Subject: A robotic pool cleaner for our own range

Dear design office,

We make pumps, valves and filter fittings for private pools, and our dealers now ask for a cleaner to go with them. We need a corded four-wheel robotic pool cleaner that scrubs and vacuums floors, walls and waterlines. We plan 60,000 a year.

It must clean a strip at least 240 mm wide, drive at 10 m/min or more, and pump at least 14 m³/h. It should hold back dirt down to 0.15 mm and store at least 4 litres, or about 1 kg of wet leaves and sand. Owners must be able to empty it in a minute without tools.

Our shelf and carton allow 530 mm long, 480 mm wide and 310 mm high. Dry mass may not exceed 11 kg, cable included. Full of water, it gets lifted with 150 N at its handle and hauled with 150 N on the cable. The full dirt container may be pulled with 60 N.

It runs from our existing poolside supply: isolated 30 V DC, 150 W, 5 A. The 21 m floating cable has two power cores and one data core. It ends in a moulded-on M16 x 1.5 anchor, and a 6 mm lead runs on from there.

The water is chlorinated or salted, up to 35 °C and 4 m deep, and the cleaner will lie in the sun between runs. We need IP68, and a 12 mm test finger must not reach the pump's moving parts.

We have a toolroom, moulding halls, machining, sheet-metal work and electronics assembly. Our suppliers cover castings, forgings, extrusions, rubber, foam, powder metal, wire, motors and seals.

Kind regards,
Product management, pool equipment

# The design

**What the water and the owner ask for**

The cleaner must be nearly weightless in the pool, yet press its driven tyres down. Out of the pool it is a heavy bucket: 150 N at the handle, 150 N at the cable. For a wheel I take 100 N, because a full machine set down on its tail puts 75 N on each rear wheel. I design the pump for 16 m³/h, which is 4.4 l/s.

**Design decisions**

1. **The dirt comes out at the top.** A bag behind a belly door would be shorter, but the owner would have to turn over a machine full of water. So a mesh canister lifts out under a hinged lid. Water enters behind the brush, rises in a flat duct, turns over into the canister, passes the mesh and leaves through a pump at the tail. The canister holds about 19,200 mm² × 236 mm = 4.5 l. A rubber flap on the duct keeps the dirt in when the pump stops.

2. **An axial pump, tilted 30°.** The flow is large and the head small, which suits a propeller. At 55 mm pitch and 2,800 rpm it would move 2.57 m/s × 3,460 mm² = 8.9 l/s without slip, twice what is needed. The jet pushes with 4.44 l/s × 1.22 m/s = 5.4 N: 4.7 N forward and 2.7 N down on to the tyres. A level jet would give no downforce.

3. **One dry box for three motors.** Separate pods would need a cable entry each. A T-shaped housing holds two gearmotors end to end in its crossbar and the pump motor in its stem, with the board in its floor. That leaves three sealed shaft carriers, one flange gasket and one plug. The gasket is 2 mm thick in a 1.6 mm groove, so it is squeezed by 20 %. Housing and closure are PBT-GF30, which takes up little water.

4. **The motors lie behind the front axle.** A crossbar of 26 mm radius on the axle itself would cut into the duct, which begins 16 mm behind it. The gearmotors therefore lie 134 mm back, under the filter well. That is 138 mm from the wheel's centre, too far for a pinion to reach the wheel's ring gear of 91 mm pitch radius. A transfer gear bridges the gap: 41/27 × 91/19 = 7.3:1.

5. **Front drive, steered by speed difference.** Driving the rear wheels too would need a second gear train down each side. Each front wheel gets 0.5 N m × 7.3 × 0.8 = 2.9 N m. It needs about 1.1 N m: 0.2 N m at its brush half is 0.96 at the wheel, and half of 3.3 N grip at 105 mm adds 0.17. Speed is 140/7.3 = 19 rpm, or 12.7 m/min. At the gearmotor's 1 N m peak, the pinion in the ring gear carries up to 1 × 41/27 = 1.5 N m, or 80 N at its teeth. That is about 16 MPa at the root, with module 2 and 8 mm of width, a quarter of acetal's yield strength of about 65 MPa. The rated 0.5 N m gives 8 MPa, under a fatigue strength of some 25 MPa. Backlash is 0.4 mm, so that sand passes.

6. **The wheel turns the brush.** A second 19-tooth pinion in the same ring gear drives each brush half at 92 rpm, so the brush needs no motor or seal. Its fin tips run at 0.49 m/s against 0.21 m/s of travel, so they scrub instead of rolling. As moulded, they reach 0.3 mm below the floor line.

7. **Floats set the balance.** Six EPP floats leave about 3.3 N under water (estimate), 1.5 N of it on the front wheels. Four of them stand well back and alone would leave 4.6 N in front, too heavy a nose for a wall. The other two fill the bay on both sides of the latch; their 0.32 l takes 3.1 N off the nose. They lie over the bay's two drains with 0.5 mm of room, so the bay empties more slowly. In reverse on the floor the pump runs at quarter speed. Its forward push falls to a sixteenth, 0.3 N, and (1.5 N + 0.25 N) × 0.6 = 1.05 N of grip beats it. The 0.1 l of air that the dome keeps takes about 0.5 N off the nose and leaves 0.75 N of grip; at half speed it would be 1.2 N against a push of 1.2 N.

8. **The pump's seal carrier is also its cooler.** The motor sheds about 26 W. Through the case alone, at 0.35 W/K, it would run 74 K above 35 °C water and sit at its 110 °C cut-out. A stainless carrier with heat paste adds 0.6 W/K, and the rise drops to 27 K.

9. **The filter well is the suction chamber.** Sealing the whole body would mean sealing every seam. Instead, one sponge gasket closes the lid, a second joins the pump's bowl to the well, and a lip seals duct to canister. Rubber flaps on the well's two drains let water out but not in; open, the drains would add 41 mm² of unfiltered inflow.

10. **The side fairings carry the running gear.** Each holds two axles and two pinion seats in one moulding, so the pinions' distances from the ring gear don't depend on assembly. A key on the fairing lies in a fork on the motor housing and places the drive pinion.

11. **Loads go into the chassis.** The front arch is the handle. Its two H-beams lie in boxes in the chassis, held by four 4.2 mm screws at 150/4 = 38 N each in shear. On the canister, the rear catch takes 60 × 101/216 = 28 N and the front hinge the rest.

**Making 60,000 a year**

- Skin, chassis and wheels: injection-moulded ASA, for the sun. Walls are mostly 2.8 mm; screw bosses are cored, and slides form the cross holes.
- Belly pan, duct, bowl, flow guide, grille and roller tubes: moulded ABS.
- Gears, roller ends, button and catch: moulded acetal, which runs wet.
- Motor housing, closure, drive carriers and plug hood: moulded PBT-GF30. Propeller: PA6-GF30. Brush mats and inlet lip: TPE. Bushes: HDPE.
- Canister and cover: PP, moulded over polyester mesh.
- Tyres and duct seal: moulded EPDM. The tyres are stretched over a rib and driven by eight keys.
- Pump carrier: metal injection moulded 316. Axles: cold-headed 316, then drilled and tapped.
- Gaskets, flaps and mesh: die cut. Floats: beads fused by steam. Springs: coiled stainless wire.
- Bought: three motors, shaft seals, O-rings, 698 bearings, pins, plug, gland, cable end and stainless screws.

**Cable and wiring**

The M16 anchor in the tail takes the pull. Inside, the 6 mm lead makes a loop long enough to let the belly down 200 mm, then enters a hood over the plug through an M12 gland. Each motor has its own two-wire lead to the board.

**Assembly**

1. Fit cable anchor, belly floats, lid gasket, drain flaps and the brush's centre support to the chassis, then push the front floats on to their pegs.
2. Build the motor block, close it, test it with air at 0.5 bar, and add drive pinions, plug and hood.
3. Screw the block to the belly pan; add bowl and propeller; offer the belly to the chassis.
4. Slide on the brush halves, then screw on the sides, whose keys place the block. Push the brush pinions through the sides into the brush halves and screw them fast. Only then drive the pan's screws.
5. Add arch, inlet duct and wheels.
6. Push in the flow guide and screw on the grille.
7. Set in the canister and pin on the lid.

For service, take out grille and flow guide, then four pan screws, and the belly comes down with the motors.

**Check against the brief**

The model that follows still lacks three changes named below: at the filter well's vents and fits, for climbing with sand, and in the springs' steel. They hold up its release.

- Strip 240 mm: met, 270 mm intake. A 10 mm gap between the brush halves is swept by suction only.
- Speed 10 m/min: met at rated motor speed, 12.7. The cable's 1 mm² cores lose 4.1 A × 0.74 Ω = 3 V, which leaves about 11.4, as the drives need less than half their rated torque.
- Flow 14 m³/h: to be tested at the 27 V that the cable leaves; designed for 16.
- Dirt of 0.15 mm: missed. The mesh is 0.1 mm and flaps shut the drains, but the lid's two vents over the well (2 × 19.6 = 39 mm²) and the fits at side pegs and flow guide (about 65 mm²) lie open beside the throat's 3,180, so about 3 % of the water bypasses the mesh. Both must be closed against inflow. To be worked out are seals for the fits, and a vent valve that suction shuts but a few millimetres of air can lift: 0.3 l of air kept under the lid would float the cleaner. Air and water may then leave more slowly, as water already does at the drain flaps. To be tested.
- Store 4 l: met, 4.5 l. The 1 kg of debris is covered by the 60 N case.
- Emptying without tools: met, by button, handle and thumb catch. The minute is to be tested.
- Size: met, about 476 × 430 × 280 mm of the 530 × 480 × 310 mm allowed.
- Mass 11 kg: rated at 9.5 kg with cable. Adding up the parts gives more: about 9.2 kg plus 21 m × 71 g = 10.7 kg. Both are under the limit; to be weighed.
- Handle 150 N, cable 150 N, container 60 N: to be tested. The cable's anchor is rated for 300 N.
- Supply: met in steady running, 3.3 + 2 × 0.4 = 4.1 A of 5 A, or 123 W of 150 W. With both drives at their 1 A limit the sum is 5.3 A, so the controller must ease the pump then.
- IP68 at 4 m: to be tested.
- Water at 35 °C: motor at about 62 °C, to be tested. Chlorine, salt and sun: to be tested. The springs are still drawn in 304, which salted pool water pits; they must become 316.
- Test finger: met. The widest ways in are 9.2 mm at the grille and 8.4 mm at the cage, both too narrow for its 12 mm.
- Walls and waterline: to be tested with a clean canister, missed with more than about 60 g of sand in it, and the thinnest margin here. At a wall, with the friction of 0.6 assumed on the floor, the tyres can lift (0.6 × 4.7 N × 375 − 4.7 N × 31)/270 = 3.4 N of nose, against 1.5 N of weight and 1.6 N of suction; 375 and 31 mm are the levers of the grip, and of jet and wall together, about the rear tyres' contact. At 0.8 it would be 4.7 N. Jet and suction add 4 N in front (estimate); the jet's line passes 136 mm above that contact, so its share is 4.7 N × 136/270 = 2.4 N and the suction's 1.6 N. Without the front floats the nose would press down with 4.6 + 1.6 = 6.2 N and stay on the floor even at 0.8. Trapped air helps and sand hurts: about 60 g of it in the canister's foot uses up the 0.3 N to spare, at 0.8 about 340 g. Float volume is the trim, but more of it in front costs grip in reverse: with 1.5 N of weight, a sixteenth of the 4 N and 0.5 N less for the dome's air, 1.25 × 0.6 = 0.75 N is left against the jet's 0.3 N. So the miss with sand stays open: the tyres need a compound with more friction, or the canister a foot that keeps sand nearer the rear axle. Either must be worked out before release, for a load of sand that product management has yet to name.

design.py (build123d, millimetres) builds the pieces and their assembly, and ends with product, the parts list, where each made piece names the folder of its shop programs. Its other words: bodies: what moves as one, the first standing still; joins: how the copies of a body hold; joints: a tree, each at 0 in the pose drawn; stops: copies that meet at the end of a range; couples: gears, screws, belts and cables; rolls: how it runs on the floor; springs: their two ends; cables: drawn only; order: each copy with the way it comes from, and how far; show: about six seconds of the product at work; along: threaded on before the wire is fixed; limbs: a latch, tab or flap that bends as part of its piece; yearly: how many are made in a year; spec: the ratings, loads, sizes and flows of such a product; drives: what moves each axis; tools: tool points with their payload. Part 1 of 3:

FILE: design.py
"""Corded four-wheel pool cleaner with front drive. x across, y rearward from the front axle, z up."""

import functools
import math
from bisect import bisect

from build123d import *


def pairs(points):
    """Places on the left side, and the same on the right."""
    return [(way * p[0], *p[1:]) for way in (1, -1) for p in points]


# ---------------------------------------------------------------- axes
HALF_WIDTH = 215
WHEELBASE = 270
FRONT_R, REAR_R = 105, 92  # over the tread
TYRE_W = 44
WHEEL_X = HALF_WIDTH - TYRE_W  # inner face of wheels and tyres
FRONT_SPOKE, REAR_SPOKE = 68, 32
BRUSH_R, BRUSH_Z = 50.7, 50.4  # the soft fins bend 0.3 on the floor; the tyres' grip lifts them 0.2, the bushes' play lets them down as much
DRIVE_AT = (134, 70)  # y, z of the gearmotors
PUMP_AT, PUMP_ANGLE = (245, 122), 30  # y, z where the pump shaft leaves its housing; its rise
BLOCK_TILT = 6  # the motor block and the belly rise toward the tail
HINGE_AT, LID_OPEN = (343, 238), 100
LATCH_AT, LATCH_TRAVEL = (-2, 238), 7

# ---------------------------------------------------------------- gears
MODULE, BACKLASH = 2, 0.4  # loose enough to pass sand
RING_TEETH, PINION_TEETH, TRANSFER_TEETH, DRIVE_TEETH = 91, 19, 41, 27
GEAR_W = 8

# ---------------------------------------------------------------- skin
WALL = 2.8
GAP = 0.5  # between neighbouring covers
DRAFT = 1
SPLIT_X = 132  # where the side fairings meet the tail
TAIL_TOP = 180  # where the belly pan meets the chassis
# z; half widths at four stations from the front axle back and at the tail's corner; y of nose and tail
HULL = [(8, 162, 163, 163, 162, 160, -99, 246), (45, 162, 163, 163, 162, 160, -99, 319), (72, 162, 163, 163, 162, 160, -99, 350),
        (110, 162, 163, 163, 162, 159, -99, 365), (150, 161, 162, 161, 159, 155, -97, 370), (180, 159, 160, 159, 156, 151, -90, 370),
        (210, 155, 157, 155, 152, 146, -81, 357), (238, 151, 153, 152, 148, 142, -72, 335), (285, 143, 145, 144, 140, 133, -56, 297)]
SEAM = [(-110, 187), (-70, 190), (-15, 195), (60, 208), (115, 220), (200, 231), (300, 237), (390, 238)]  # y, z of the lid's edge
# y; crown height, its fall at the shoulder; x and depth of the crease; x and steepness of the shoulder
LID = [(-105, 182, 8, 106, 5, 150, 0.9), (-75, 198.5, 8, 101, 7, 151, 0.9), (-44, 214, 8, 97, 8, 153, 1), (-28, 221.5, 7.5, 97, 8, 154, 1.2), (-8, 230, 7, 98, 6, 154, 1.5),
       (15, 238.5, 6.5, 100, 4.5, 154, 1.8), (50, 249, 6, 104, 3, 153, 2), (110, 258.5, 5.5, 108, 2.5, 151, 2), (180, 263, 6, 112, 1.5, 149, 1.7),
       (250, 265, 8, 114, 0.5, 144, 1.3), (295, 263, 9, 114, 0, 138, 1.1), (350, 256, 9, 114, 0, 130, 1)]
# y, height and half width of the dome
DOME = [(-38, 198, 12), (-34, 209.5, 16.5), (-29, 221, 21), (-20, 236, 28), (-9, 249.5, 34), (5, 260, 41), (25, 268.5, 48), (55, 275, 55), (110, 279, 63), (180, 278.5, 70),
        (250, 272, 74), (305, 252, 74)]
SHOULDER_R = 9
LID_TAIL = 324
NOTCH = [(107, -105), (101, -72), (96, -50), (89, -38), (74, -36), (40, -37.5), (0, -38.5)]  # x, y of the hand's way to the handle
CHIN = [(88, 201), (70, 195), (42, 189.5), (0, 187)]  # x, z of the lip under the notch
TRIM_FRONT = [(137, 172), (128, 182), (108, 205), (68, 234), (0, 250)]
TRIM_REAR = [(108, 299), (60, 308), (0, 311)]
TRIM_RISE, TRIM_WALL = 11.5, 2.2
BUTTON = [(0, -9), (13, -8.4), (23, -6.6), (27, -8), (25, -14), (19, -21.5), (10, -27.3), (0, -29.3)]  # x, y
BUTTON_FIELD = [(0, 247), (11, 246.3), (18.5, 244), (19.5, 240.5), (15, 234), (7.5, 228), (0, 226.5)]  # x, z of its ribbed field
BUTTON_RIBS = [(14, 241.5), (11, 236.6), (6.5, 231.7)]  # half length, z
# y; x and z of the lip over the rear wheel; rise to the body
FENDER = [(112, 158, 88, 10), (145, 168, 116, 24), (175, 173, 141, 34), (205, 176, 165, 36), (235, 178, 182, 35),
          (265, 178, 190, 32), (295, 178, 189, 32), (318, 177, 184, 30), (331, 171, 179, 25), (339, 156, 176, 17), (343, 138, 174, 10)]
SCOOP = [(196, 238), (166, 207), (120, 191), (92, 199), (66, 220)]  # y, z of the finger recess under the lid's edge
SCOOP_X = 146
# The arch flares into the wheel guards: x, then its distance from the front axle at each of ARCH_ANGLES above the horizontal.
ARCH_ANGLES = (-16, 4, 24, 40, 54, 68, 80)
ARCH = [(0, 96, 97, 108, 121, 132, 141, 148), (60, 96, 96, 106, 117, 127, 136, 143), (100, 94, 94, 102, 111, 119, 126, 132),
        (125, 91, 91, 97, 103, 109, 114, 119), (140, 88, 89, 92, 95, 98, 101, 104), (150, 88, 88, 89, 90, 91, 92, 93),
        (160, 92, 92, 92, 92, 92, 92, 92), (169, 99, 99, 99, 99, 99, 99, 99)]
ARCH_FOOT, ARCH_END = 92, -28  # z of its lower seam, y of its upper one
OPENING_RIM = 4
OPENING = [(141, 80), (139, 108), (133, 130), (120, 145), (95, 151), (50, 154), (0, 155)]  # x, z of the mouth over the brush

# ---------------------------------------------------------------- running gear (heights run outboard from WHEEL_X)
TYRE_T, TYRE_LIP, TYRE_RIB, TREAD = 8.5, 12, 0.9, 1.7
TYRE_GRIP, TYRE_KEYS = 0.3, 8  # a tyre's bore lies this much inside the middle of its rim, whose rib holds it on and whose keys drive it
FRONT_LUGS, REAR_LUGS = 20, 18
RIM_W, DISH_Z, HUB_TOP = 42, 27, 30
CAP_R, CAP_LEG_R = 20, 17
AXLE_D, AXLE_SEAT, AXLE_OUT, AXLE_LAND = 12, 30, 31.8, 6  # it bears on a land at the seat's outer end, and on its head
AXLE_AF, AXLE_HEAD, AXLE_GRIP = 14, 4, 0.08  # its hexagon head is pressed into the fairing from inside
AXLE_THREAD, AXLE_TAP, AXLE_DRILL = 5, 13, 17
BUSH_D, BUSH_L, BUSH_FLANGE, BUSH_PLAY, BUSH_GRIP = 16, 7, 1.5, 0.4, 0.2
BEARING_L = 15  # the boss that carries a pinion's two bushes
END_PLAY = 0.3
HEX_AF, HEX_L = 10, 8
HUB_X = WHEEL_X - 2 * BUSH_FLANGE - BEARING_L - END_PLAY  # where the transfer gears and roller ends begin
GEAR_X = 140.5  # inner face of the first gear stage
ROLLER_X, ROLLER_L, ROLLER_R = 5, 133, 27
FINS, MAT_T, END_T = 28, 2.5, 2.5
FIN_T, MAT_DRAFT = (1.7, 0.8), 0.5  # at the root and at the tip, at a mat's ends
MAT_EYES, MAT_SLOTS = (28, 56, 72, 102), (20, 48, 82, 110)  # along a mat, on either side of one fin
CHANNEL = [(31, 3), (25.6, 3), (23.6, 4.3), (22.8, 4.3)]  # half the dovetail that takes a mat's two edges
CHANNEL_WALL, MAT_SLIT = (20.2, 7), 1.8
BRUSH_PIN = (8, 30)
PILOT = {2.9: 2.3, 3.5: 2.8, 4.2: 3.35}  # thread-forming screws
CLEAR = {2.9: 3.2, 3.5: 3.9, 4.2: 4.6}

MESH_R = MODULE * (RING_TEETH - PINION_TEETH) / 2
BRUSH_AT = (-math.sqrt(MESH_R**2 - (FRONT_R - BRUSH_Z) ** 2), BRUSH_Z)
_span, _stage = math.hypot(DRIVE_AT[0], DRIVE_AT[1] - FRONT_R), MODULE * (TRANSFER_TEETH + DRIVE_TEETH) / 2
_turn = math.atan2(DRIVE_AT[1] - FRONT_R, DRIVE_AT[0]) - math.acos((MESH_R**2 + _span**2 - _stage**2) / (2 * MESH_R * _span))
TRANSFER_AT = (MESH_R * math.cos(_turn), FRONT_R + MESH_R * math.sin(_turn))

# ---------------------------------------------------------------- motor block (z = 0 on its flange, y = 0 under the gearmotors)
AXIS_H, BAR_R, BAR_X, STEM_R, CASE_T = 30, 26, 120, 37, 3
ROOM = [(35.5, -34, 1), (45.5, -24, 18), (118, -24, 1), (118, 24, 1), (35.5, 24, 18), (35.5, 129, 1)]  # half the flange's opening
FLANGE_W, FLANGE_T, CLOSURE_T, TRAY = 16, 4, 3.6, 11
GASKET_T, GROOVE = 2, 1.6
FLANGE_SCREWS = pairs([(17, -45.5), (56, -35.5), (82, -35.5), (126, -32), (126, 32), (100, 35.5), (72, 35.5), (49, 37.5), (47, 97), (43.5, 137), (15, 140.5)])
BLOCK_SCREWS = pairs([(105, -35.5), (47, 118)])
MOTOR_PCD, MOTOR_PILOT, SHAFT_D, SEAL_D, SEAL_W, BEARING_W = 32, 25, 8, 19, 7, 6
CARRIER_D, CARRIER_T, WASHER_T = 50, 4, 1
GEARHEAD, DRIVE_CAN, PUMP_CAN = (42, 38), (38, 50), (58, 88)  # diameter, length
BOARD, BOARD_AT, BOARD_HOLES = (62, 150, 1.6, 3), (0, 49, -2.5), pairs([(26, -69), (26, 69)])
# The board's plugs: first pin, and the step to the next.
BOARD_PLUGS = {"J1": ((-21, 39), (0, -3.96)), "J2": ((-2, -35), (3.96, 0)), "J3": ((12, -55), (0, -2.5)), "J4": ((-12, -55), (0, -2.5))}
TAG_X, PIN_PITCH, PLUG_SIZE = 13, 7, (24, 9.4)  # the motors' solder tags, the socket's pins, the plug
SOCKET_AT, COLLAR, HOOD_SCREW, HOOD_GAP = (-38, 70, 25), (34, 18, 8), 14, 1.6
PAN_TOP = -14.5
# A key on each side fairing lies in a fork on the housing, 0.05 clear each way. So the first gear stage takes its centre distance from
# these two mouldings alone, within 0.35, where 0.5 would use up its root clearance.
KEY_Y, KEY_X, KEY_PLAY, FORK_T = (44, 60), 127, 0.05, 3
# along the pump's axis, from the housing's face
PROP_R, PROP_HUB, PROP_AT, PROP_PITCH, BLADES = 32.5, 20, 40, 55, 3
PROP_THREAD = (6, 1, 13, 15, 18)  # diameter, pitch; length on the shaft, tapped and drilled
DUCT_R, CAGE_L, VANES_AT, GUIDE_L, GRILLE_AT, EAR_AT = 34.2, 34, 58, 112, 121.5, (46, 141)
BOWL_X, BOWL_L, BOWL_DEEP, BOWL_RIM, BOWL_DRAFT = 65, 38.5, 47, 5.5, 0.55  # the bowl round the cage: half width, length, depth under the axis
BOWL_HOLE, BOWL_GASKET_T, BOWL_GAP = 26, 3, 2.1  # radius of the pump carrier's rim; the sponge gasket, free and squeezed
OUTLET_D, COLLAR_EDGE = 78, [(-40, 121.8), (-19.5, 132.5), (0, 138.3), (40, 139)]  # the grille's collar ends flush with the tail

# ---------------------------------------------------------------- chassis
WELL = [(10, 22), (76, 22), (103, 100, 12), (271, 186, 6), (272, 250), (7.6, 250)]  # y, z
BAY = [(-23, 103, 14), (-1, 100, 4), (0.6, 250), (-25, 250)]  # ahead of the well and open to the pool; the latch hooks into its front wall
WELL_OUTLET = (62, 225, 254.5)  # half width, front and back of the opening over the pump's bowl
LID_SEAL, LID_SEAL_W, LID_SEAL_T, LID_SEAL_GAP = (130.8, 7.4, 272.6), 6.4, 5, 3.5  # half width, front and back of its middle line; width; free and squeezed
LID_SEAL_BED = [(-10, 193.5), (170, 230, 870), (290, 236.1)]  # y, z of its seat in the deck: two slopes and an arc
WELL_X, WELL_DRAFT, WELL_DRAINS = 127.7, 0.6, pairs([(60, 28.5)])  # x, z of the drains in its front
DECK = [(148, -18), (148, 55), (141, 70), (141, 205), (138, 260), (133.5, 285), (SPLIT_X - GAP, 292), (SPLIT_X - GAP, 390)]
HORN_X, HORN_Y, HORN_Z = 97, -52, (158, 184)  # the boxes that carry the arch
ARCH_PLAN = [(ARCH[-1][0], -120), (ARCH[-1][0], ARCH_END), (146, ARCH_END), (134, HORN_Y - 2), (96, -66)]  # x, y
BEAM_X, BEAM_END, BEAM_Z = 113, -26, (161.4, 175, 177.6, 184)  # the arch's H-beams, which lie in the horns; foot, plate and top at their ends
ARCH_SCREWS = pairs([(BEAM_X, -44), (BEAM_X, -32)])
TOWER_AT, TOWER_FOOT = (108, 292), 64
# y, z, and x of the joint's face: two into the well's side and two into a tower, all driven from outside and hidden by the wheels.
SIDE_SCREWS, SIDE_BOSS = [(28, 40, 142.5), (40, 170, 142.5), (TOWER_AT[1], 72, 136), (TOWER_AT[1], 160, 136)], 9.1
SIDE_PEGS, PEG_D = [(140, 150), (200, 175), (250, 200)], 7.9  # y, z; they enter the well's side
# Ribs inside a fairing, from the rear axle to its screws and into the skin (5 MPa for 100 N on the wheel): y, z of their far ends, and x of their edges.
AXLE_RIBS, RIB_X, RIB_T = [SIDE_SCREWS[2][:2], SIDE_SCREWS[3][:2], (256, 180), (205, 80), (254, 50)], 137, 2
PAN_SCREWS = pairs([(100, 68, WELL[0][1]), (*TOWER_AT, TOWER_FOOT)])
DUCT_SCREWS = [(x, 54.5) for x in (-75, 0, 75)]
SUPPORT_PEGS, SUPPORT_SCREW, SUPPORT_T, SUPPORT_HUB = (40, 80), (-12, 106), 3, 7  # z of its pegs; y, z of its screw's seat
LID_REST, HINGE_X, KNUCKLE, LUG, HINGE_PIN = (139, 25, 204), 55, 5.5, 3.5, (4, 32)
KNUCKLES, LUGS = ([HINGE_X + k * (KNUCKLE + LUG + 0.6) for k in places] for places in ((-1, 0, 1), (-1.5, -0.5, 0.5, 1.5)))
SKIRT_Y, SKIRT_Z, TONGUE = (-24.2, -21.5), 194.9, (20, 212.3)  # the lid's skirt and the chassis's tongue close the bay toward the nose
CATCH_Z, HOOK_RAKE = 187, 27  # top of the window that the latch hooks into; 5 degrees past square to the line from the latch's pin, so that a pull draws the hook in
HOOK_L, HOOK_PLAY = 5.2, 0.5
LATCH_WALL, LATCH_LEG, SPRING_Z, SPRING = 3.3, -19.5, 213, (6, 0.6, 28)  # outer diameter, wire, free length
LATCH_SCREWS, LATCH_EAR, EAR_T, BUTTON_SHELF = pairs([(17.5, -1)]), 229.5, 3.2, 216.3  # the screws stand beside the pin, so that the hook's pull doesn't twist the bracket
BUTTON_EDGE = [(-27.5, 217.2), (-22, 222.5), (-11, 230), (-6, 237), (-6, 217.2)]  # y, z: blunts its lower edge
TRIM_SCREWS = pairs([(86, 283, 254), (117, 212, 248)])
# The air leaves well and lid through holes under the trim, and the trim through the gap under its front edge; level, the dome keeps 0.1 litre (1 N).
VENTS, TRIM_VENT = pairs([(12, 256.5, 5), (30, 280, 4)]), (98, 3.5)  # x, y, diameter; half width, height
ANCHOR_AT, ANCHOR_THREAD = (-90, 338, 192), 16
DISH_X, DISH_R = WHEEL_X - BUSH_FLANGE - BEARING_L, 90  # the side fairing's dish behind the front wheel
# The leg beside the brush: x, then (y, z) from the arch's foot round to the floor.
LEG = [(142, (-87.3, 91.5), (-79, 66), (-71, 43), (-62, 27), (-46, 20), (-20, 16)), (155, (-89, 91.5), (-81, 65), (-72, 42), (-62.7, 26.5), (-46.3, 19.5), (-20, 15.6)),
       (162, (-92.3, 91.5), (-85, 64), (-74.5, 41), (-63.3, 26), (-46.6, 19), (-20, 15.3)), (169, (-98, 91.5), (-90, 63), (-78, 39), (-64, 25.5), (-47, 18.5), (-20, 15))]
LEG_GATE, LID_GATE = (-24, 14.6), (157.9, 41, 205.9)  # flat lands where the moulds' runners are cut off
PAN_FLOOR = [(160, -78), (160, -40), (159, 0), (157.6, 40), (156.3, 90), (155.2, 105), (153.8, 113), (151.5, 120), (148.3, 126), (144.2, 132), (139.3, 137), (133, 142)]  # half outline, as on the motor block
# Under water the floats leave 1.5 N on the front wheels and 1.8 N on the rear ones; without the two in front it would be 4.6 and 1.7 N.
# Jet and suction add 4 N in front, for 3.3 N of grip at a friction of 0.6, and the controller quarters the pump's speed in reverse on the floor (0.3 N of jet).
# At a wall the full jet (4.7 N ahead) and the driven tyres lift a nose of up to 3.4 N at that friction; weight and suction hold it with 3.1 N.
FLOAT, FLOAT_X = [(54, 126, 6), (100, 126), (118, 103, 6), (243, 103, 8), (243, 162, 10), (215, 186, 10), (54, 186, 8)], (131, 22)
BELLY_FLOAT, FOAM_DRAFT = (99, 27, 168, 266, 105), 2  # x of its middle, half width, front, back, foot
FLOAT_PEGS, FLOAT_PEG = (200, 240), (6.2, 28)  # y; diameter and length under the well
FRONT_FLOAT, FRONT_PEGS = (75.5, 49.5, 204, 103), [(-15, -11), (15, -11)]  # in the bay: x of its middle, half width, top, foot of its pegs; x from its middle and y of these

# ---------------------------------------------------------------- water path
# Mouth, duct, flap, spout, canister, mesh, well, bowl, cage, propeller, grille. The suction chamber is the well alone, sealed to the lid and to the
# pump's bowl; a lip seals the duct to the canister. Flaps shut the drains; vents and fits leave about 105 mm2 open beside the 3,180 of the duct's throat.
THIN, MESH_T = 2.2, 0.3
DUCT = [(22, 121), (50, 114), (90, 107), (130, 102), (192, 98)]  # z, half width
DUCT_Y, INTAKE, FLAP_T, FLAP_PEGS = (16, 48), 270, 1.2, [(x, 23.4) for x in (-80, -40, 0, 40, 80)]
MOUTH, SPACER = DUCT[-1][1], (5.6, 1.7)  # half width at the canister; the collars on which the duct's screws seat
SEAL_T, SEAL_LIP, SPOUT_GAP = 1.2, (1.2, 5.5), 0.8  # the duct's seal: its plate; its lip's reach beyond the duct, and height; the spout's room round the duct
CAN = [(48.6, 42), (76, 42), (98, 104), (252, 196), (253, 226), (46.7, 226)]  # y, z; the gap under its slope widens to 15 toward the pump
CAN_X, CAN_RIM, RIM_T = 119, 126.3, 2.5
CAN_TOP = CAN[-1][1]
COVER_AT, COVER_X, COVER_OPEN, SMALL_PIN = (39.4, CAN_TOP + 3.6), 85, 100, (3, 24)  # the cover's hinge
CATCH_AT, CATCH_TRAVEL, CATCH_W, CATCH_PAD = (255, CAN_TOP + 9.5), 18, 16.2, 7  # its pin; its thumb pad's underside above that
CATCH_SPRING, CATCH_SPRING_Y = (6, 0.6, 19), 241  # outer diameter, wire, free length
HANDLE_Y, HANDLE_SCREW, HANDLE_H, HANDLE_T, COVER_RIB, COVER_SPINE = 140, 69, 32, 4, 10, 18

BLOCK = Location((0, DRIVE_AT[0] + AXIS_H * math.sin(math.radians(BLOCK_TILT)), DRIVE_AT[1] - AXIS_H * math.cos(math.radians(BLOCK_TILT))), (BLOCK_TILT, 0, 0))
PUMP = Plane((0, *PUMP_AT), x_dir=(-1, 0, 0), z_dir=(0, math.cos(math.radians(PUMP_ANGLE)), math.sin(math.radians(PUMP_ANGLE))))
PUMP_FACE = Plane(BLOCK.inverse() * PUMP.location)
BAR_ENDS = [Plane((way * BAR_X, 0, AXIS_H), x_dir=(0, 1, 0), z_dir=(way, 0, 0)) for way in (1, -1)]
SOCKET = Plane(SOCKET_AT, x_dir=(0, 1, 0), z_dir=(-1, 0, 0))
BOWL = Plane(Location((0, *PUMP_AT), (PUMP_ANGLE - BOWL_DRAFT, 0, 0)))  # tilted by its draft, so that its front lies flat on the housing
SLOPE = Plane((0, *WELL[3][:2]), x_dir=(1, 0, 0), z_dir=(0, WELL[2][1] - WELL[3][1], WELL[3][0] - WELL[2][0]))  # the well's underside


# ================================================================ shaping helpers
def tan(degrees):
    return math.tan(math.radians(degrees))


def polar(r, degrees):
    return r * math.cos(math.radians(degrees)), r * math.sin(math.radians(degrees))


def steps(a, b, count):
    return [a + (b - a) * k / (count - 1) for k in range(count)]


def read(rows, t):
    """The row at t, on smooth curves through the given rows."""
    k = min(max(bisect([r[0] for r in rows], t) - 1, 0), len(rows) - 2)
    a, b = rows[k], rows[k + 1]
    h, s = b[0] - a[0], (t - a[0]) / (b[0] - a[0])

    def slope(i, j):
        p, q, r = rows[max(i - 1, 0)], rows[i], rows[min(i + 1, len(rows) - 1)]
        if p is q or q is r:
            return (r[j] - p[j]) / (r[0] - p[0])
        return ((q[j] - p[j]) / (q[0] - p[0]) * (r[0] - q[0]) + (r[j] - q[j]) / (r[0] - q[0]) * (q[0] - p[0])) / (r[0] - p[0])

    return [(1 + 2 * s) * (1 - s) ** 2 * a[j] + s * (1 - s) ** 2 * h * slope(k, j) + s * s * (3 - 2 * s) * b[j] + s * s * (s - 1) * h * slope(k + 1, j)
            for j in range(1, len(a))]


def blend(a, b, radius):
    """The greater of two heights, with a fillet where they cross."""
    return (a + b + math.hypot(a - b, radius)) / 2


def mirrored(half):
    """Both halves of an outline that ends on the centre line."""
    return [*half, *[(-p[0], *p[1:]) for p in half[-2::-1]]]


def sunk(grid, depth):
    """A net of plane sections, moved behind its surface by a wall."""
    out = []
    for i, row in enumerate(grid):
        plane = (row[len(row) // 3] - row[0]).cross(row[2 * len(row) // 3] - row[0]).normalized()
        out.append([])
        for j, p in enumerate(row):
            before, after = (row[-2], row[1]) if j in (0, len(row) - 1) and row[0] == row[-1] else (row[max(j - 1, 0)], row[min(j + 1, len(row) - 1)])
            across = (after - p).normalized() + (p - before).normalized() if before != p != after else after - before
            normal = across.cross(grid[min(i + 1, len(grid) - 1)][j] - grid[max(i - 1, 0)][j]).normalized()
            flat = normal - plane * normal.dot(plane)
            out[-1].append(p - flat * (depth / max(flat.length, 0.45) / flat.length))
    return out


def lofted(grid, closing=None):
    """A solid through rows of points: closed rings, or open curves and the corners that closing(row) adds."""
    run = [0]
    for j in range(1, len(grid[0])):
        run.append(run[-1] + sum((row[j] - row[j - 1]).length for row in grid) / len(grid))
    wires = []
    for row in grid:
        if closing:
            corners = [row[-1], *map(Vector, closing(row)), row[0]]
            wires.append(Wire([Edge.make_spline(row, parameters=run), *map(Edge.make_line, corners, corners[1:])]))
        else:
            wires.append(Wire([Edge.make_spline(row[:-1], periodic=True, parameters=run)]))
    return Solid.make_loft(wires)


def grown(points, by):
    """A polygon with each side moved outward."""
    ring = [Vector(p[0], p[1]) for p in points]
    way = math.copysign(1, sum(a.cross(b).Z for a, b in zip(ring, ring[1:] + ring[:1])))
    out = []
    for k, p in enumerate(ring):
        u, v = (p - ring[k - 1]).normalized(), (ring[(k + 1) % len(ring)] - p).normalized()
        q = p + Vector(u.Y + v.Y, -u.X - v.X) * (way * by / (1 + u.dot(v)))
        out.append((q.X, q.Y, *([max(points[k][2] + by * math.copysign(1, way * u.cross(v).Z), 0.3)] if len(points[k]) > 2 else [])))
    return out


ALL_ROUND = "one closed curve that starts on the centre line"


def outline(points, height=0, curves=()):
    """A closed wire at a height. A third number rounds a corner; each (first, last) of curves runs as a spline."""
    ring = [Vector(p[0], p[1], height) for p in points]
    if curves == ALL_ROUND:
        return Wire([Edge.make_spline([*ring, ring[0]], tangents=[(1, 0, 0)] * 2)])
    edges, ends = [], []
    for k, p in enumerate(ring):
        if len(points[k]) > 2:
            u, v = (ring[k - 1] - p).normalized(), (ring[(k + 1) % len(ring)] - p).normalized()
            half = math.acos(u.dot(v)) / 2
            back = points[k][2] / math.tan(half)
            ends.append((p + u * back, p + (u + v).normalized() * points[k][2] * (1 / math.sin(half) - 1), p + v * back))
        else:
            ends.append((p,))
    k = 0
    while k < len(ring):
        if len(ends[k]) == 3:
            edges.append(Edge.make_three_point_arc(*ends[k]))
        last = dict(curves).get(k)
        edges.append(Edge.make_spline([ring[i % len(ring)] for i in range(k, last + 1)]) if last else Edge.make_line(ends[k][-1], ends[(k + 1) % len(ring)][0]))
        k = last or k + 1
    return Wire(edges)


def prism(points, start, end, draft=0, on=Plane.XY, curves=()):
    """An outline drawn from start to end along the plane's normal; it narrows by the draft on the way."""
    if not draft:
        return on * Solid.extrude(Face(outline(points, start, curves)), (0, 0, end - start))
    foot, head = outline(points, start, curves), outline(grown(points, -abs(end - start) * tan(draft)), end, curves)
    sides = [Face(Wire.make_polygon([a @ 0, a @ 1, b @ 1, b @ 0])) if a.geom_type == GeomType.LINE else Face.make_surface_from_curves(a, b) for a, b in zip(foot.edges(), head.edges())]
    return on * Solid(Shell([Face(foot), *sides, Face(head)]))


def box(x0, x1, y0, y1, r=0):
    return [(x, y, r) if r else (x, y) for x, y in ((x0, y0), (x1, y0), (x1, y1), (x0, y1))]


def strip(a, b, width):
    """A narrow outline from one point to another."""
    side = Vector(a[1] - b[1], b[0] - a[0]).normalized() * (width / 2)
    return [(p[0] + way * side.X, p[1] + way * side.Y) for p, way in ((a, 1), (a, -1), (b, -1), (b, 1))]


def about(centre, points):
    return [(centre[0] + p[0], centre[1] + p[1], *p[2:]) for p in points]


def swung(point, degrees):
    return polar(math.hypot(*point), math.degrees(math.atan2(point[1], point[0])) + degrees)


def oval(length, width):
    return box(-length / 2, length / 2, -width / 2, width / 2, width / 2 - 0.5)


def turned(profile, on=Plane.XY):
    """A profile of (radius, height) revolved about the plane's normal."""
    return on * Solid.revolve(Plane.XZ * Face(outline(profile)), 360, Axis.Z)


def post(d, start, end, at=(0, 0), on=Plane.XY, draft=DRAFT):
    """A round boss or core pin, d across at its start."""
    tip = d / 2 - abs(end - start) * tan(draft)
    return on * (Pos(*at) * turned([(0, start), (d / 2, start), (tip, end), (0, end)]))


def pilot(screw, start, end, at=(0, 0), on=Plane.XY):
    """The cored hole for a thread-forming screw that enters at its start."""
    return post(PILOT[screw] + 0.1, start, end, at, on, 0.55)


def both(shape):
    """A shape and its mirror image on the other side of the robot."""
    return [shape, shape.mirror(Plane.YZ)]


def one(shape):
    return max(shape.solids(), key=lambda s: s.volume)


SIDE = Plane.YZ  # (y, z) drawn along x
FRONT = Plane.XZ  # (x, z) drawn forward, along -y


# ================================================================ the skin
@functools.cache
def hull(depth=0):
    """The body from belly to lid, in level sections."""
    grid = []
    for z in steps(HULL[0][0], HULL[-1][0], 17):
        *widths, corner, nose, tail = read(HULL, z)
        half = [(0, nose), (55, nose + 4), (102, nose + 14), (widths[0] - 20, nose + 37), (widths[0] - 4, nose + 72),
                *zip(widths[1:], steps(55, tail - 135, 3)), (corner, tail - 78), (corner - 7, tail - 40), (120, tail - 16), (65, tail - 4), (0, tail)]
        keys = [Vector(x, y, z) for x, y in mirrored(half)]
        curve = Edge.make_spline(keys, tangents=[(1, 0, 0)] * 2)
        ring = [curve.position_at(t) for t in steps(0, 1, 61)[:-1]]
        grid.append([*ring, ring[0]])
    return lofted(sunk(grid, depth) if depth else grid)


def below_seam(lift=0):
    line = [(y, z + lift) for y, z in SEAM]
    return prism([*line, (SEAM[-1][0], -20), (SEAM[0][0], -20)], -230, 230, on=SIDE, curves=[(0, len(line) - 1)])


def lid_height(x, y):
    """The lid's panel beside the dome: sunk between its creases, rolled over at shoulders and tail."""
    crown, fall, crease, step, shoulder, steep = read(LID, y)
    roll = steep * blend(abs(x) - shoulder + 4, 0, SHOULDER_R) + blend(y - LID_TAIL + 16 * (x / 120) ** 2 + 3, 0, SHOULDER_R)
    return crown - fall * (x / 135) ** 2 - step * (1.5 - 0.5 * (x / crease) ** 2) * (1 - math.tanh((abs(x) - crease) / 3)) / 2 - roll


def down_to(z):
    return lambda row: [(p.X, p.Y, z) for p in (row[-1], row[0])]


@functools.cache
def dome(depth=0):
    grid = []
    for y in (-38, -34, -29, -22, -14, -5, 6, 20, 38, 60, 90, 130, 175, 220, 265, 305):
        top, w = read(DOME, y)
        h = blend(top - lid_height(w, y), 7, 3)
        half = [(1.08 * w + 4, top - h - 10), (w, top - h), (0.92 * w, top - 0.66 * h), (0.72 * w, top - 0.28 * h), (0.4 * w, top - 0.065 * h), (0, top)]
        grid.append([Vector(-x, y, z) for x, z in mirrored(half)])
    return lofted(sunk(grid, depth) if depth else grid, down_to(150))


@functools.cache
def under_lid(depth=0):
    """All that lies under the lid's panel and dome."""
    grid = []
    for y in (-105, -85, -65, -45, -25, -5, 20, 50, 85, 125, 170, 215, 255, 280, 296, 308, 320, 332, 345):
        crease, _, shoulder = read(LID, y)[2:5]
        half = [*steps(0, crease - 24, 3), crease - 12, *steps(crease - 6, crease + 6, 5)[:-1], *[shoulder - k * (shoulder - crease - 6) for k in (1, 0.7, 0.4, 0.18, 0)], shoulder + 7, shoulder + 18]
        grid.append([Vector(x, y, lid_height(x, y)) for x in [-x for x in half[:0:-1]] + half])
    if depth:
        grid = [[Vector(p.X, p.Y, p.Z - depth * math.hypot(1, (lid_height(p.X + 2, p.Y) - lid_height(p.X - 2, p.Y)) / 4, (lid_height(p.X, p.Y + 2) - lid_height(p.X, p.Y - 2)) / 4))
                 for p in row] for row in grid]
    return one(lofted(grid, down_to(90)) + dome(depth))


def notch(depth=0):
    half = mirrored(NOTCH)
    return prism(grown(half, depth - 7), 176, 246, -14, curves=[(0, len(half) - 1)])


@functools.cache
def lid_body(depth=0):
    """The lid as one solid, running on down inside the hull."""
    return one(one(hull(depth) & under_lid(depth)) - notch(depth))


@functools.cache
def trim_body(depth=0):
    grid = []
    for y in steps(160, 320, 7):
        edge = read([TRIM_FRONT[0][::-1], TRIM_REAR[0][::-1]], y)[0]
        grid.append([Vector(x, y, lid_height(x, y) + 3.4 + TRIM_RISE * blend(1 - (x / edge) ** 2, 0, 0.2) - depth) for x in steps(-150, 150, 21)])
    plan = [*mirrored(TRIM_FRONT), *mirrored(TRIM_REAR)[::-1]]
    count = 2 * len(TRIM_FRONT) - 1
    walls = prism(grown(plan, 1 - depth), 240, 285, 3, curves=[(0, count - 1), (count, len(plan) - 1)])
    return one(walls & lofted(grid, down_to(200)))


@functools.cache
def fender(depth=0):
    """The fairing over the left rear wheel."""
    grid = []
    for y in (112, 135, 160, 185, 210, 235, 260, 283, 302, 316, 326, 333, 338, 341, 343):
        x, z, rise = read(FENDER, y)
        lean = math.hypot(1, (read(FENDER, y + 1)[1] - read(FENDER, y - 1)[1]) / 2)
        x, z, rise = x - depth, z + depth * lean, max(rise - 2 * depth * lean, 1.5)
        y -= depth * max(y - 302, 0) / 41
        grid.append([Vector(x - (x - 120) * inward, y, z + rise * up) for inward, up in ((0, 0), (0.025, 0.2), (0.12, 0.43), (0.33, 0.72), (0.65, 0.97), (1, 1.15))])
    return lofted(grid, lambda row: [(120, row[0].Y, row[0].Z - 2.5)])


def scoop(depth=0):
    mouth = [*SCOOP, (SCOOP[-1][0], 260), (SCOOP[0][0], 260)]
    floor = [(130 + (y - 130) * 0.62, z + 22) for y, z in mouth]
    return SIDE * Solid.make_loft([outline(grown(ring, depth * 0.8), x - depth, [(0, len(SCOOP) - 1)]) for ring, x in ((floor, SCOOP_X), (grown(mouth, 5), 163))], ruled=True)


@functools.cache
def arch_body(depth=0):
    """The nose, from one wheel guard to the other."""
    rows = [(-r[0], *r[1:]) for r in ARCH[:0:-1]] + ARCH
    half = (0, 30, 58, 82, 102, 118, 130, 139, 146, 152, 158, 164, 169, 174)
    grid = [[Vector(x, -polar(r, a)[0], FRONT_R + polar(r, a)[1]) for r, a in zip(read(rows, x), ARCH_ANGLES)] for x in [-x for x in half[:0:-1]] + list(half)]
    return lofted(sunk(grid, -depth) if depth else grid, lambda row: [(row[0].X, 10, row[-1].Z + 5), (row[0].X, 10, row[0].Z - 5)])


def opening(depth=0):
    half = mirrored(OPENING)
    return prism(grown([*half, (-OPENING[0][0], 60), (OPENING[0][0], 60)], depth + 0.5), 110, -20, 1.5, FRONT, [(0, len(half) - 1)])


# ================================================================ wheels, gears and brushes
def flank_angle(count, r):
    """Half the angle that an involute tooth takes at a radius, without backlash."""
    involute = lambda at: math.tan(a := math.acos(min(MODULE * count / 2 * math.cos(math.radians(20)) / at, 1))) - a
    return math.degrees(math.pi / (2 * count) + involute(MODULE * count / 2) - involute(r))


def ring_tooth():
    """One tooth of the ring gear, on +x, where it meets the wheel's face; it thins toward the open side."""
    pitch = MODULE * RING_TEETH / 2
    side = [polar(r, 180 / RING_TEETH - flank_angle(RING_TEETH, r) + math.degrees(0.2 / r)) for r in (pitch - 0.85 * MODULE - 0.35, pitch, pitch + 1.25 * MODULE + 1)]
    return [*side, *[(x, -y) for x, y in side[::-1]]]


def teeth(count, height):
    """Involute teeth, one on +x."""
    pitch = MODULE * count / 2
    low, high = pitch - 1.25 * MODULE, pitch + MODULE
    flank = [(r, flank_angle(count, r) - math.degrees(BACKLASH / 4 / pitch)) for r in (low, (low + high) / 2, high)]
    edges = []
    for k in range(count):
        a, b = 360 * k / count, 360 * (k + 1) / count
        rise, fall = [Vector(*polar(r, a - h), height) for r, h in flank], [Vector(*polar(r, a + h), height) for r, h in flank[::-1]]
        edges += [Edge.make_three_point_arc(*rise), Edge.make_line(rise[2], fall[0]), Edge.make_three_point_arc(*fall),
                  Edge.make_line(fall[2], Vector(*polar(low, b - flank[0][1]), height))]
    return Wire(edges)


def spur(count, start):
    return Solid.extrude(Face(teeth(count, start)), (0, 0, GEAR_W))


def round_about(shape, count, first=0):
    return [Rot(0, 0, first + 360 * k / count) * shape for k in range(count)]


def hexagon(flats):
    return [polar(flats / math.sqrt(3), 60 * k) for k in range(6)]


def star(reach, wider, height):
    """Three spokes, one on +x, joined by round valleys."""
    points = []
    for a in (0, 120, 240):
        for x, y, *r in ((reach, -13 - wider), (reach, 13 + wider), (*polar((21 + wider) / math.sin(math.radians(60)), 60), 35 - wider)):
            points.append((*polar(math.hypot(x, y), a + math.degrees(math.atan2(y, x))), *r))
    return outline(points, height)


def wheel_body(radius, depth=0):
    """A wheel seen from outside: rim, dish and spokes. With a depth, the room behind them."""
    seat, lip, d = radius - TYRE_T, radius - TYRE_LIP, depth
    if depth:
        rim = [(seat - 3, -1), (seat - 3.45, RIM_W - 7), (lip - 4.5, RIM_W - 3.2), (lip - 6.6, RIM_W - 3.2), (lip - 11.3, DISH_Z - d, 5), (0, DISH_Z - d), (0, -1)]
    else:
        rim = [(seat - 0.3, 0), (seat, 18.2), (seat + TYRE_RIB, 19.2), (seat + TYRE_RIB, 20.8), (seat, 21.8), (seat - 0.3, RIM_W - 3.5), (lip - 0.1, RIM_W - 3.5), (lip - 0.3, RIM_W, 2),
               (lip - 8.5, RIM_W, 2.5), (lip - 13, DISH_Z, 3), (0, DISH_Z), (0, 0)]
    spokes = Solid.make_loft([star(lip, w - 0.75 * d, DISH_Z + h - 0.7 * d) for w, h in ((10.5, -1), (5.5, 2), (1.5, 7.5), (-3.5, 11))])
    crown = turned([(0, 20), (lip - 7.5, 20), (lip - 7.5, 33 - d), (CAP_R + 4, 37 - d), (0, 37 - d)])
    groove = Solid.make_loft([outline(box(27 + 1.5 * k, lip - 13 - 1.5 * k, k - 7 - d, 7 + d - k, 6.5 + d - k), h - d) for k, h in ((5.5, 30.5), (0, 38))], ruled=True)
    return one((turned(rim) + one(spokes & crown).cut(*round_about(groove, 3))) - post(2 * (CAP_R + 0.6 + d), 45, HUB_TOP - d))


def bush_seats(start, end, on=Plane.XY):
    """A bore for a bush at each end: chamfer, drafted lead-in and a land that grips."""
    r, half = BUSH_D / 2, (end - start) / 2
    seat = [(0, 0), (r + 0.5, 0), (r + 0.035, 0.5), (r, 3.8), (r, BUSH_L + 0.1)]
    return turned([*[(x, start + z) for x, z in seat], (r - 0.3, start + half), *[(x, end - z) for x, z in seat[::-1]]], on)


def tyre_key(radius):
    return box(radius - TYRE_T - 1.5, radius - TYRE_T + TYRE_RIB - 0.1, -2, 2)


def wheel(radius, ring):
    with BuildPart() as part:
        add(wheel_body(radius))
        add(wheel_body(radius, 2.6), mode=Mode.SUBTRACT)
        add(post(BUSH_D + 6, HUB_TOP - 1, END_PLAY + BUSH_FLANGE))
        add(bush_seats(END_PLAY + BUSH_FLANGE, HUB_TOP), mode=Mode.SUBTRACT)
        add(round_about(prism(box(CAP_LEG_R - 2.8, CAP_LEG_R + 0.05, -3.3, 3.3), HUB_TOP - 4, HUB_TOP + 1), 2), mode=Mode.SUBTRACT)  # the cap snaps in here
        add(round_about(prism(tyre_key(radius), TYRE_W / 2 - 2, RIM_W - 5, 0.55), TYRE_KEYS, 180 / TYRE_KEYS))
        if ring:
            add(round_about(prism(ring_tooth(), RIM_W - 3, 0, 0.55), RING_TEETH, 180 / RING_TEETH))
    return part.part


def make_front_wheel():
    return wheel(FRONT_R, True)


def make_rear_wheel():
    return wheel(REAR_R, False)


def make_hub_cap():
    """Its barbs are ramped both ways, so that a blade levers it off the wheel's screw."""
    with BuildPart() as cap:
        with BuildSketch(Plane.XZ):
            with BuildLine():
                Polyline((CAP_R - 0.1, 36.3), (CAP_R, HUB_TOP + 3.5), (CAP_R - 1.8, HUB_TOP + 3.5), (CAP_R - 1.9, 35.2))
                TangentArc((0, 39), (CAP_R - 1.9, 35.2), tangent=(1, 0))
                Line((0, 39), (0, 41))
                TangentArc((0, 41), (CAP_R - 0.1, 36.3), tangent=(1, 0))
            make_face()
        revolve(axis=Axis.Z)
        floor = HUB_TOP - 2.6
        leg = [(CAP_LEG_R - 1.5, 37), (CAP_LEG_R - 1.3, floor - 2), (CAP_LEG_R - 0.2, floor - 2), (CAP_LEG_R + 0.5, floor - 0.7), (CAP_LEG_R + 0.5, floor - 0.4), (CAP_LEG_R, floor - 0.05),
               (CAP_LEG_R, HUB_TOP + 3.5), (CAP_R - 1.2, HUB_TOP + 3.5), (CAP_R - 1.2, 36)]
        add(round_about(prism(leg, -3, 3, on=FRONT), 2))
        add(round_about(prism(box(CAP_R - 1.7, CAP_R - 0.2, -3, 3), HUB_TOP + 4, HUB_TOP, DRAFT), 2, 90))  # feet
    return cap.part


def tyre(radius, lugs):
    seat, lip, mid = radius - TYRE_T - TYRE_GRIP, radius - TYRE_LIP, TYRE_W / 2
    pitch, floor = 2 * math.pi * radius / lugs, radius - TREAD
    tangent = Plane(x_dir=(0, 1, 0), z_dir=(1, 0, 0), origin=(0, 0, mid))
    with BuildPart() as part:
        add(turned([(seat, 0), (seat - 0.1, 18.6), (seat + TYRE_RIB, 19.4), (seat + TYRE_RIB, 20.6), (seat - 0.1, 21.4), (seat - 0.2, RIM_W - 3.5), (lip, RIM_W - 3.5), (lip, TYRE_W - 1.5), (lip + 2, TYRE_W),
                    (radius - 1, TYRE_W - 0.5, 4), (radius, mid + 4), (radius, mid - 4), (radius - 1, 0, 4)]))
        add(round_about(prism(tyre_key(radius), -1, RIM_W - 4.8), TYRE_KEYS, 180 / TYRE_KEYS), mode=Mode.SUBTRACT)
        for way in (1, -1):
            w = pitch / 2 - 6
            wave = [(-w, 4), (-w / 2, 5.2), (0, 9.5), (w / 2, 5.2), (w, 4), (w + 0.4, mid - 0.2), (-w - 0.4, mid - 0.2)]
            sipe = [(-2.8, 4), (2.8, 4), (3.1, mid - 0.2), (-3.1, mid - 0.2)]
            add(round_about(prism([(u, way * v) for u, v in wave], floor - 0.9, radius + 1, on=tangent, curves=[(0, 4)]), lugs)
                + round_about(prism([(u, way * v) for u, v in sipe], floor - 0.7, radius + 1, on=tangent), lugs, 180 / lugs), mode=Mode.SUBTRACT)
    return part.part


def make_front_tyre():
    return tyre(FRONT_R, FRONT_LUGS)


def make_rear_tyre():
    return tyre(REAR_R, REAR_LUGS)


def make_axle():
    """A headed pin; the hexagon holds it while the wheel's screw is turned."""
    with BuildPart() as axle:
        with Locations((0, 0, -AXLE_SEAT)):
            Cylinder(AXLE_D / 2, AXLE_SEAT + AXLE_OUT, align=(Align.CENTER, Align.CENTER, Align.MIN))
        chamfer(axle.edges().filter_by(GeomType.CIRCLE).sort_by(Axis.Z)[-1], 0.5)
        add(prism(hexagon(AXLE_AF), -AXLE_SEAT, -AXLE_SEAT - AXLE_HEAD))
        r, core = AXLE_THREAD / 2, 2.1
        hole = [(0, 0), (r + 0.25, 0), (r, 0.25), (r, AXLE_TAP), (core, AXLE_TAP), (core, AXLE_DRILL), (0, AXLE_DRILL + core * tan(31))]
        add(turned([(x, AXLE_OUT - z) for x, z in hole]), mode=Mode.SUBTRACT)
    return axle.part


def make_bush():
    bore, r = (AXLE_D + BUSH_PLAY) / 2, (BUSH_D + BUSH_GRIP) / 2
    with BuildPart() as bush:
        add(turned([(bore + 0.4, BUSH_FLANGE), (r + 2, BUSH_FLANGE), (r + 2, 0), (r + 0.03, 0), (r - 0.03, 0.6 - BUSH_L), (r - 0.4, -BUSH_L), (bore + 0.3, -BUSH_L), (bore + 0.04, 0.3 - BUSH_L), (bore - 0.04, BUSH_FLANGE - 0.4)]))
    return bush.part


def make_pinion():
    """Runs in the front wheel's ring gear; its hexagon carries the transfer gear or a brush roller."""
    neck, root = HUB_X - WHEEL_X, MODULE * (PINION_TEETH / 2 - 1.25)
    with BuildPart() as pinion:
        add(spur(PINION_TEETH, 1))
        add(turned([(0, neck), (AXLE_D / 2 - 0.15, neck), (AXLE_D / 2, neck + 0.5), (AXLE_D / 2, END_PLAY), (9.5, END_PLAY), (10.2, 1), (0, 1)]))
        add(prism(hexagon(HEX_AF), neck, neck - HEX_L, 0.6))
        add([post(2 * root - 4.6, GEAR_W + 1, 3.2, draft=2), post(8.2, 4, neck + 1.8, draft=0.8), post(CLEAR[3.5] + 0.2, neck + 2, neck - HEX_L - 1, draft=0.6)], mode=Mode.SUBTRACT)
    return pinion.part


def socket_hub():
    """The hub and the hollow that take a pinion's hexagon and screw; z = 0 at HUB_X."""
    hub = turned([(0, 0), (7.8, 0), (8, -HEX_L - 2.2), (3.9, -HEX_L - 2.2), (3.7, -HEX_L - 11), (0, -HEX_L - 11)])
    return hub, [prism(hexagon(HEX_AF + 0.15), 0, -HEX_L - 0.25, 0.6), pilot(3.5, -HEX_L + 1, -HEX_L - 12)]


def make_transfer_gear():
    low, root = GEAR_X - HUB_X, MODULE * (TRANSFER_TEETH / 2 - 1.25)
    hub, hollow = socket_hub()
    with BuildPart() as gear:
        add(spur(TRANSFER_TEETH, low))
        add([post(2 * root - 5, low + GEAR_W, -HEX_L + 0.3, draft=2), post(2 * root - 5, low, -HEX_L - 2.2, draft=2)], mode=Mode.SUBTRACT)
        add(hub)
        add(round_about(prism(box(7, root - 2, -0.9, 0.9), -HEX_L, low + GEAR_W - 0.5, DRAFT), 6, 30))
        add(hollow, mode=Mode.SUBTRACT)
    return gear.part


def about_x(half):
    return [*half, *[(x, -y) for x, y in half[::-1]]]


def mat_openings(out=0):
    """Eyes and slots beside the fin on -x, which let the air out from under the mat; out: how far they run on outside."""
    off, near, far = (ROLLER_R + MAT_T) * math.sin(math.pi / FINS), 1.5 - ROLLER_R, -ROLLER_R - MAT_T - 1 - out
    return [post(2.6, near, far, (off, z), SIDE, 0) for z in MAT_EYES] + [prism(box(-off - 0.7, 0.7 - off, z - 3, z + 3), near, far, on=SIDE) for z in MAT_SLOTS]


def make_mat():
    """Wraps round its roller; a bead on each edge buttons into the roller's channel. Fins and back are drafted from the middle."""
    root, mid = ROLLER_R + MAT_T, ROLLER_L / 2
    taper = mid * tan(MAT_DRAFT)
    bead = [(root - 1.5, CHANNEL[0][1] - 0.1), *[(x + 0.1, y - 0.1) for x, y in CHANNEL[1:]]]
    fin = [outline(about_x([(root - 1.2, FIN_T[0] / 2 + more), (BRUSH_R - 0.01, FIN_T[1] / 2 + more)]), z) for z, more in ((0, 0), (mid, taper), (ROLLER_L, 0))]
    seam = Rot(0, 0, -180 / FINS)
    with BuildPart() as mat:
        add(turned([(ROLLER_R, 0), (root - taper / 2, 0), (root + taper / 2, mid), (root - taper / 2, ROLLER_L), (ROLLER_R, ROLLER_L)]))
        add([*round_about(Solid.make_loft(fin, ruled=True), FINS), seam * prism(about_x(bead), 0, ROLLER_L)])
        add([seam * prism(box(0, root + 1, -MAT_SLIT / 2, MAT_SLIT / 2), 0, ROLLER_L), *mat_openings()], mode=Mode.SUBTRACT)
    return mat.part


def make_roller():
    mid, taper = ROLLER_L / 2, ROLLER_L / 2 * tan(0.55)
    r, bore = ROLLER_R - 0.1, ROLLER_R - 2.2
    with BuildPart() as roller:
        add(turned([(r, 0), (r + taper, mid), (r, ROLLER_L), (bore, ROLLER_L), (bore - taper, mid + 1.2), (8, mid + 1.2), (8, mid - 1.2), (bore - taper, mid - 1.2), (bore, 0)]))
        for end in (0, ROLLER_L):
            add(prism(grown(box(CHANNEL_WALL[0], bore + 0.7, -CHANNEL_WALL[1], CHANNEL_WALL[1]), taper), mid, end, 0.55))
            add([prism(grown(about_x(CHANNEL), taper), end, mid, 0.55),
                 *round_about(prism(box(-4, 4, bore - 2, r + 2), end, end + math.copysign(6, mid - end), 1), 2)], mode=Mode.SUBTRACT)  # notches for the ends' dogs
    return roller.part


def roller_end():
    """A black flange with a spigot and two dogs; z = 0 on the roller's end."""
    bore = ROLLER_R - 2.2
    flange = turned([(0, END_T), (ROLLER_R + MAT_T + 0.5, END_T), (ROLLER_R + MAT_T + 0.6, 0), (bore + 0.1, 0), (bore + 0.02, -7.3), (bore - 0.7, -8), (bore - 2, -8), (bore - 2.2, 0), (0, 0)])
    dogs = round_about(prism(box(-3.9, 3.9, bore - 1, ROLLER_R - 0.3), 0.5, -5.5, 1), 2)
    notch = prism(box(CHANNEL_WALL[0] - 0.3, 32, -CHANNEL_WALL[1] - 0.3, CHANNEL_WALL[1] + 0.3), 0, -9, -DRAFT)
    return flange.fuse(*dogs).cut(notch, *round_about(post(6, END_T + 1, -1, (16, 0), draft=0), 4, 45))  # the holes let the air out


def make_outer_end():
    hub, hollow = socket_hub()
    lift = Pos(0, 0, HUB_X - ROLLER_X - ROLLER_L)
    with BuildPart() as end:
        add(roller_end())
        add([lift * hub, post(16.1, END_T - 0.5, HUB_X - ROLLER_X - ROLLER_L - HEX_L - 2, draft=0)])
        add(turned([(3.9, -1), (3.95, 3.8), (5.6, 3.8), (5.8, -1)]), mode=Mode.SUBTRACT)
        add([lift * h for h in hollow], mode=Mode.SUBTRACT)
    return end.part


def make_inner_end():
    with BuildPart() as end:
        add(roller_end())
        seat, bore = ROLLER_X - SUPPORT_HUB - END_PLAY, (BRUSH_PIN[0] + BUSH_PLAY) / 2
        add(turned([(0, 0.5), (9.5, 0.5), (9.3, seat - 2.5), (6.6, seat - 2.5), (6.4, seat - 11), (0, seat - 11)]))
        add(turned([(0, 4), (7.3, 4), (7.2, seat), (bore + 0.5, seat), (bore, seat - 0.5), (bore, seat - 6.5), (bore + 0.1, seat - 12), (0, seat - 12)]), mode=Mode.SUBTRACT)
    return end.part


# ================================================================ motor block and pump
def symmetric(half):
    """A closed outline from its left half."""
    return [*half, *[(-p[0], *p[1:]) for p in half[::-1]]]


def flange_line(out):
    return grown(symmetric(ROOM), out)


MOTOR_HOLES = [polar(MOTOR_PCD / 2, 45 + 90 * k) for k in range(4)]

MOTOR_BORES = [(MOTOR_PILOT, (0, 0)), *((3.4, at) for at in MOTOR_HOLES)]


@functools.cache
def housing_body(depth=0):
    """Crossbar and sloping stem; with a depth, the room inside."""
    r, low = BAR_R - depth, -1 - depth
    end = BAR_X + 0.9 - depth
    bar = prism([(-r - 1, low), (r + 1, low), (r - 0.9, AXIS_H + r, r - 2.5), (0.9 - r, AXIS_H + r, r - 2.5)], -130, 130, on=SIDE)
    bar &= prism([(-end, low), (end, low), (end - 0.65, 60), (0.65 - end, 60)], -40, 40, on=FRONT)
    r, face = STEM_R - depth, PUMP_FACE.origin
    ridge = Plane(face, x_dir=(-1, 0, 0), z_dir=(0, *polar(1, PUMP_ANGLE - BLOCK_TILT - 4)))
    stem = prism([(-r - 1.6, -95), (r + 1.6, -95), (r - 0.6, r, r - 2.5), (0.6 - r, r, r - 2.5)], -190, 30, on=ridge)
    knee, brow = face - PUMP_FACE.y_dir * 38, face + PUMP_FACE.y_dir * 50
    side = grown([(-38.5, -6), (knee.Y + 0.8, -6), (knee.Y, knee.Z), (brow.Y, brow.Z), (-9, brow.Z)], -depth)
    return one(one(bar) + one(stem & prism(side, -50, 50, on=SIDE)))


def socket_way():
    """The lane in which the socket's collar leaves its mould."""
    return prism(box(-19.5, 19.5, -21, SOCKET_AT[2] - FLANGE_T + 1), 40, -1.5, DRAFT, SOCKET)


def make_housing(drilled=True):
    with BuildPart() as housing:
        add(prism(flange_line(FLANGE_W), 0, FLANGE_T, DRAFT))
        add(both(prism(box(112, ROOM[2][0] + FLANGE_W - 0.5, 26, KEY_Y[1] + 7, 3), 0, FORK_T, DRAFT)))  # the forks for the fairings' keys
        fork = symmetric([(half := (KEY_Y[1] - KEY_Y[0]) / 2 + KEY_PLAY, -1), (half, FORK_T - 0.8), (half + 2, FORK_T + 1.2)])
        add([socket_way(), *both(prism(about((sum(KEY_Y) / 2, 0), fork), KEY_X - 1, 140, on=SIDE))], mode=Mode.SUBTRACT)
        add(housing_body())
        add([prism(oval(*COLLAR[:2]), -1.5, COLLAR[2], DRAFT, SOCKET), *[post(7.4, -1.5, COLLAR[2] + HOOD_GAP, (0, y), SOCKET) for y in (HOOD_SCREW, -HOOD_SCREW)]])
        add([housing_body(CASE_T), prism(box(-150, 150, -60, 160), -20, 0)], mode=Mode.SUBTRACT)
        for end in BAR_ENDS:  # pads for the gearhead's face
            add([prism(box(x - 3.5, x + 3.5, -17 * end.y_dir.Z, 22.5 * end.y_dir.Z), -CASE_T, -1.5, on=end) for x in (MOTOR_HOLES[0][0], -MOTOR_HOLES[0][0])])
        add([post(CARRIER_D + 0.4, 0, 3, on=end, draft=-10) for end in BAR_ENDS], mode=Mode.SUBTRACT)
        add([post(d, 1, -CASE_T - 0.5, at, face, 0) for face in BAR_ENDS + [PUMP_FACE] * drilled for d, at in MOTOR_BORES], mode=Mode.SUBTRACT)
        add([prism(oval(27, 11), 0, COLLAR[2] + 1, -0.5, SOCKET), prism(oval(22, 7), 1, -5, 0, SOCKET),
             *[pilot(2.9, COLLAR[2] + HOOD_GAP, -0.5, (0, y), SOCKET) for y in (HOOD_SCREW, -HOOD_SCREW)]], mode=Mode.SUBTRACT)
        add([post(CLEAR[d], -1, FLANGE_T + 1, at, draft=0) for d, places in ((2.9, FLANGE_SCREWS), (3.5, BLOCK_SCREWS)) for at in places], mode=Mode.SUBTRACT)
    return housing.part


def tray(depth=0):
    return prism(flange_line(2.5 - depth), 0.5 * depth - 0.5, depth - TRAY - 2.5, DRAFT)


def make_closure():
    board = [(BOARD_AT[0] + x, BOARD_AT[1] + y) for x, y in BOARD_HOLES]
    with BuildPart() as closure:
        add([prism(flange_line(FLANGE_W), 0, -CLOSURE_T, DRAFT), tray()])
        add([post(6.6, -1, -10.5, at) for at in FLANGE_SCREWS])
        add([tray(2.5), prism(flange_line(7.2), 0, -GROOVE) - prism(flange_line(1.3), 0, -GROOVE)], mode=Mode.SUBTRACT)
        add([post(6.4, -TRAY - 1, BOARD_AT[2], at) for at in board])
        add([prism(box(way * x - 0.8, way * x + 0.8, -24, 24), -TRAY - 1, -TRAY + 2.8, DRAFT) for way in (1, -1) for x in (50, 72, 94)])
        add([pilot(2.9, 1, -11, at) for at in FLANGE_SCREWS] + [post(CLEAR[3.5], 1, -5, at, draft=0) for at in BLOCK_SCREWS]
            + [pilot(2.9, 0, -TRAY, at) for at in board], mode=Mode.SUBTRACT)
    return closure.part


def flat(shape, holes, thickness, pegs=()):
    """A piece cut from sheet."""
    with BuildPart() as piece:
        add(prism(shape, 0, thickness))
        if holes or pegs:
            add([prism(h, 0, thickness) for h in holes] + [post(d, 0, thickness, at, draft=0) for d, at in pegs], mode=Mode.SUBTRACT)
    return piece.part


GASKET = (flange_line(6.2), [flange_line(2.3)], GASKET_T)
HOOD_GASKET = (oval(COLLAR[0] - 0.4, COLLAR[1] - 0.4), [oval(*PLUG_SIZE)], GASKET_T)


def make_gasket():
    return flat(*GASKET)


def make_hood_gasket():
    return flat(*HOOD_GASKET)


def carrier(rim, length, bore):
    """Centres in the housing, seals on it with an O-ring, and holds the shaft's seal."""
    r, seat = MOTOR_PILOT / 2 - 0.05, SEAL_D / 2
    with BuildPart() as part:
        add(turned([(bore, -1.4), (r - 0.4, -1.4), (r, -1), (r, 0), (20.7, 0), (20.7, 1.15), (22.9, 1.15), (22.9, 0), *rim, (12.1, CARRIER_T),
                    (11.9, 1.5 + length), (seat + 0.6, 1.5 + length), (seat, 0.9 + length), (seat, 1.5), (bore, 1.5)]))
        with Locations(Plane.XY.offset(CARRIER_T)), Locations(*MOTOR_HOLES):
            Hole(1.7)
    return part.part


def make_drive_carrier():
    return carrier([(CARRIER_D / 2, 0), (CARRIER_D / 2 - 0.1, CARRIER_T)], BEARING_W + SEAL_W, 7)


def make_pump_carrier():
    """Of stainless steel, with heat paste between its spigot and the motor's: it leads 0.6 W/K into the pumped water, beside 0.35 through the case,
    so the motor's 26 W warm it by 28 K. Its rim centres the bowl."""
    return carrier([(BOWL_HOLE - 0.05, 0), (BOWL_HOLE - 0.1, CARRIER_T - 0.8), (BOWL_HOLE - 0.7, CARRIER_T)], SEAL_W, 5)
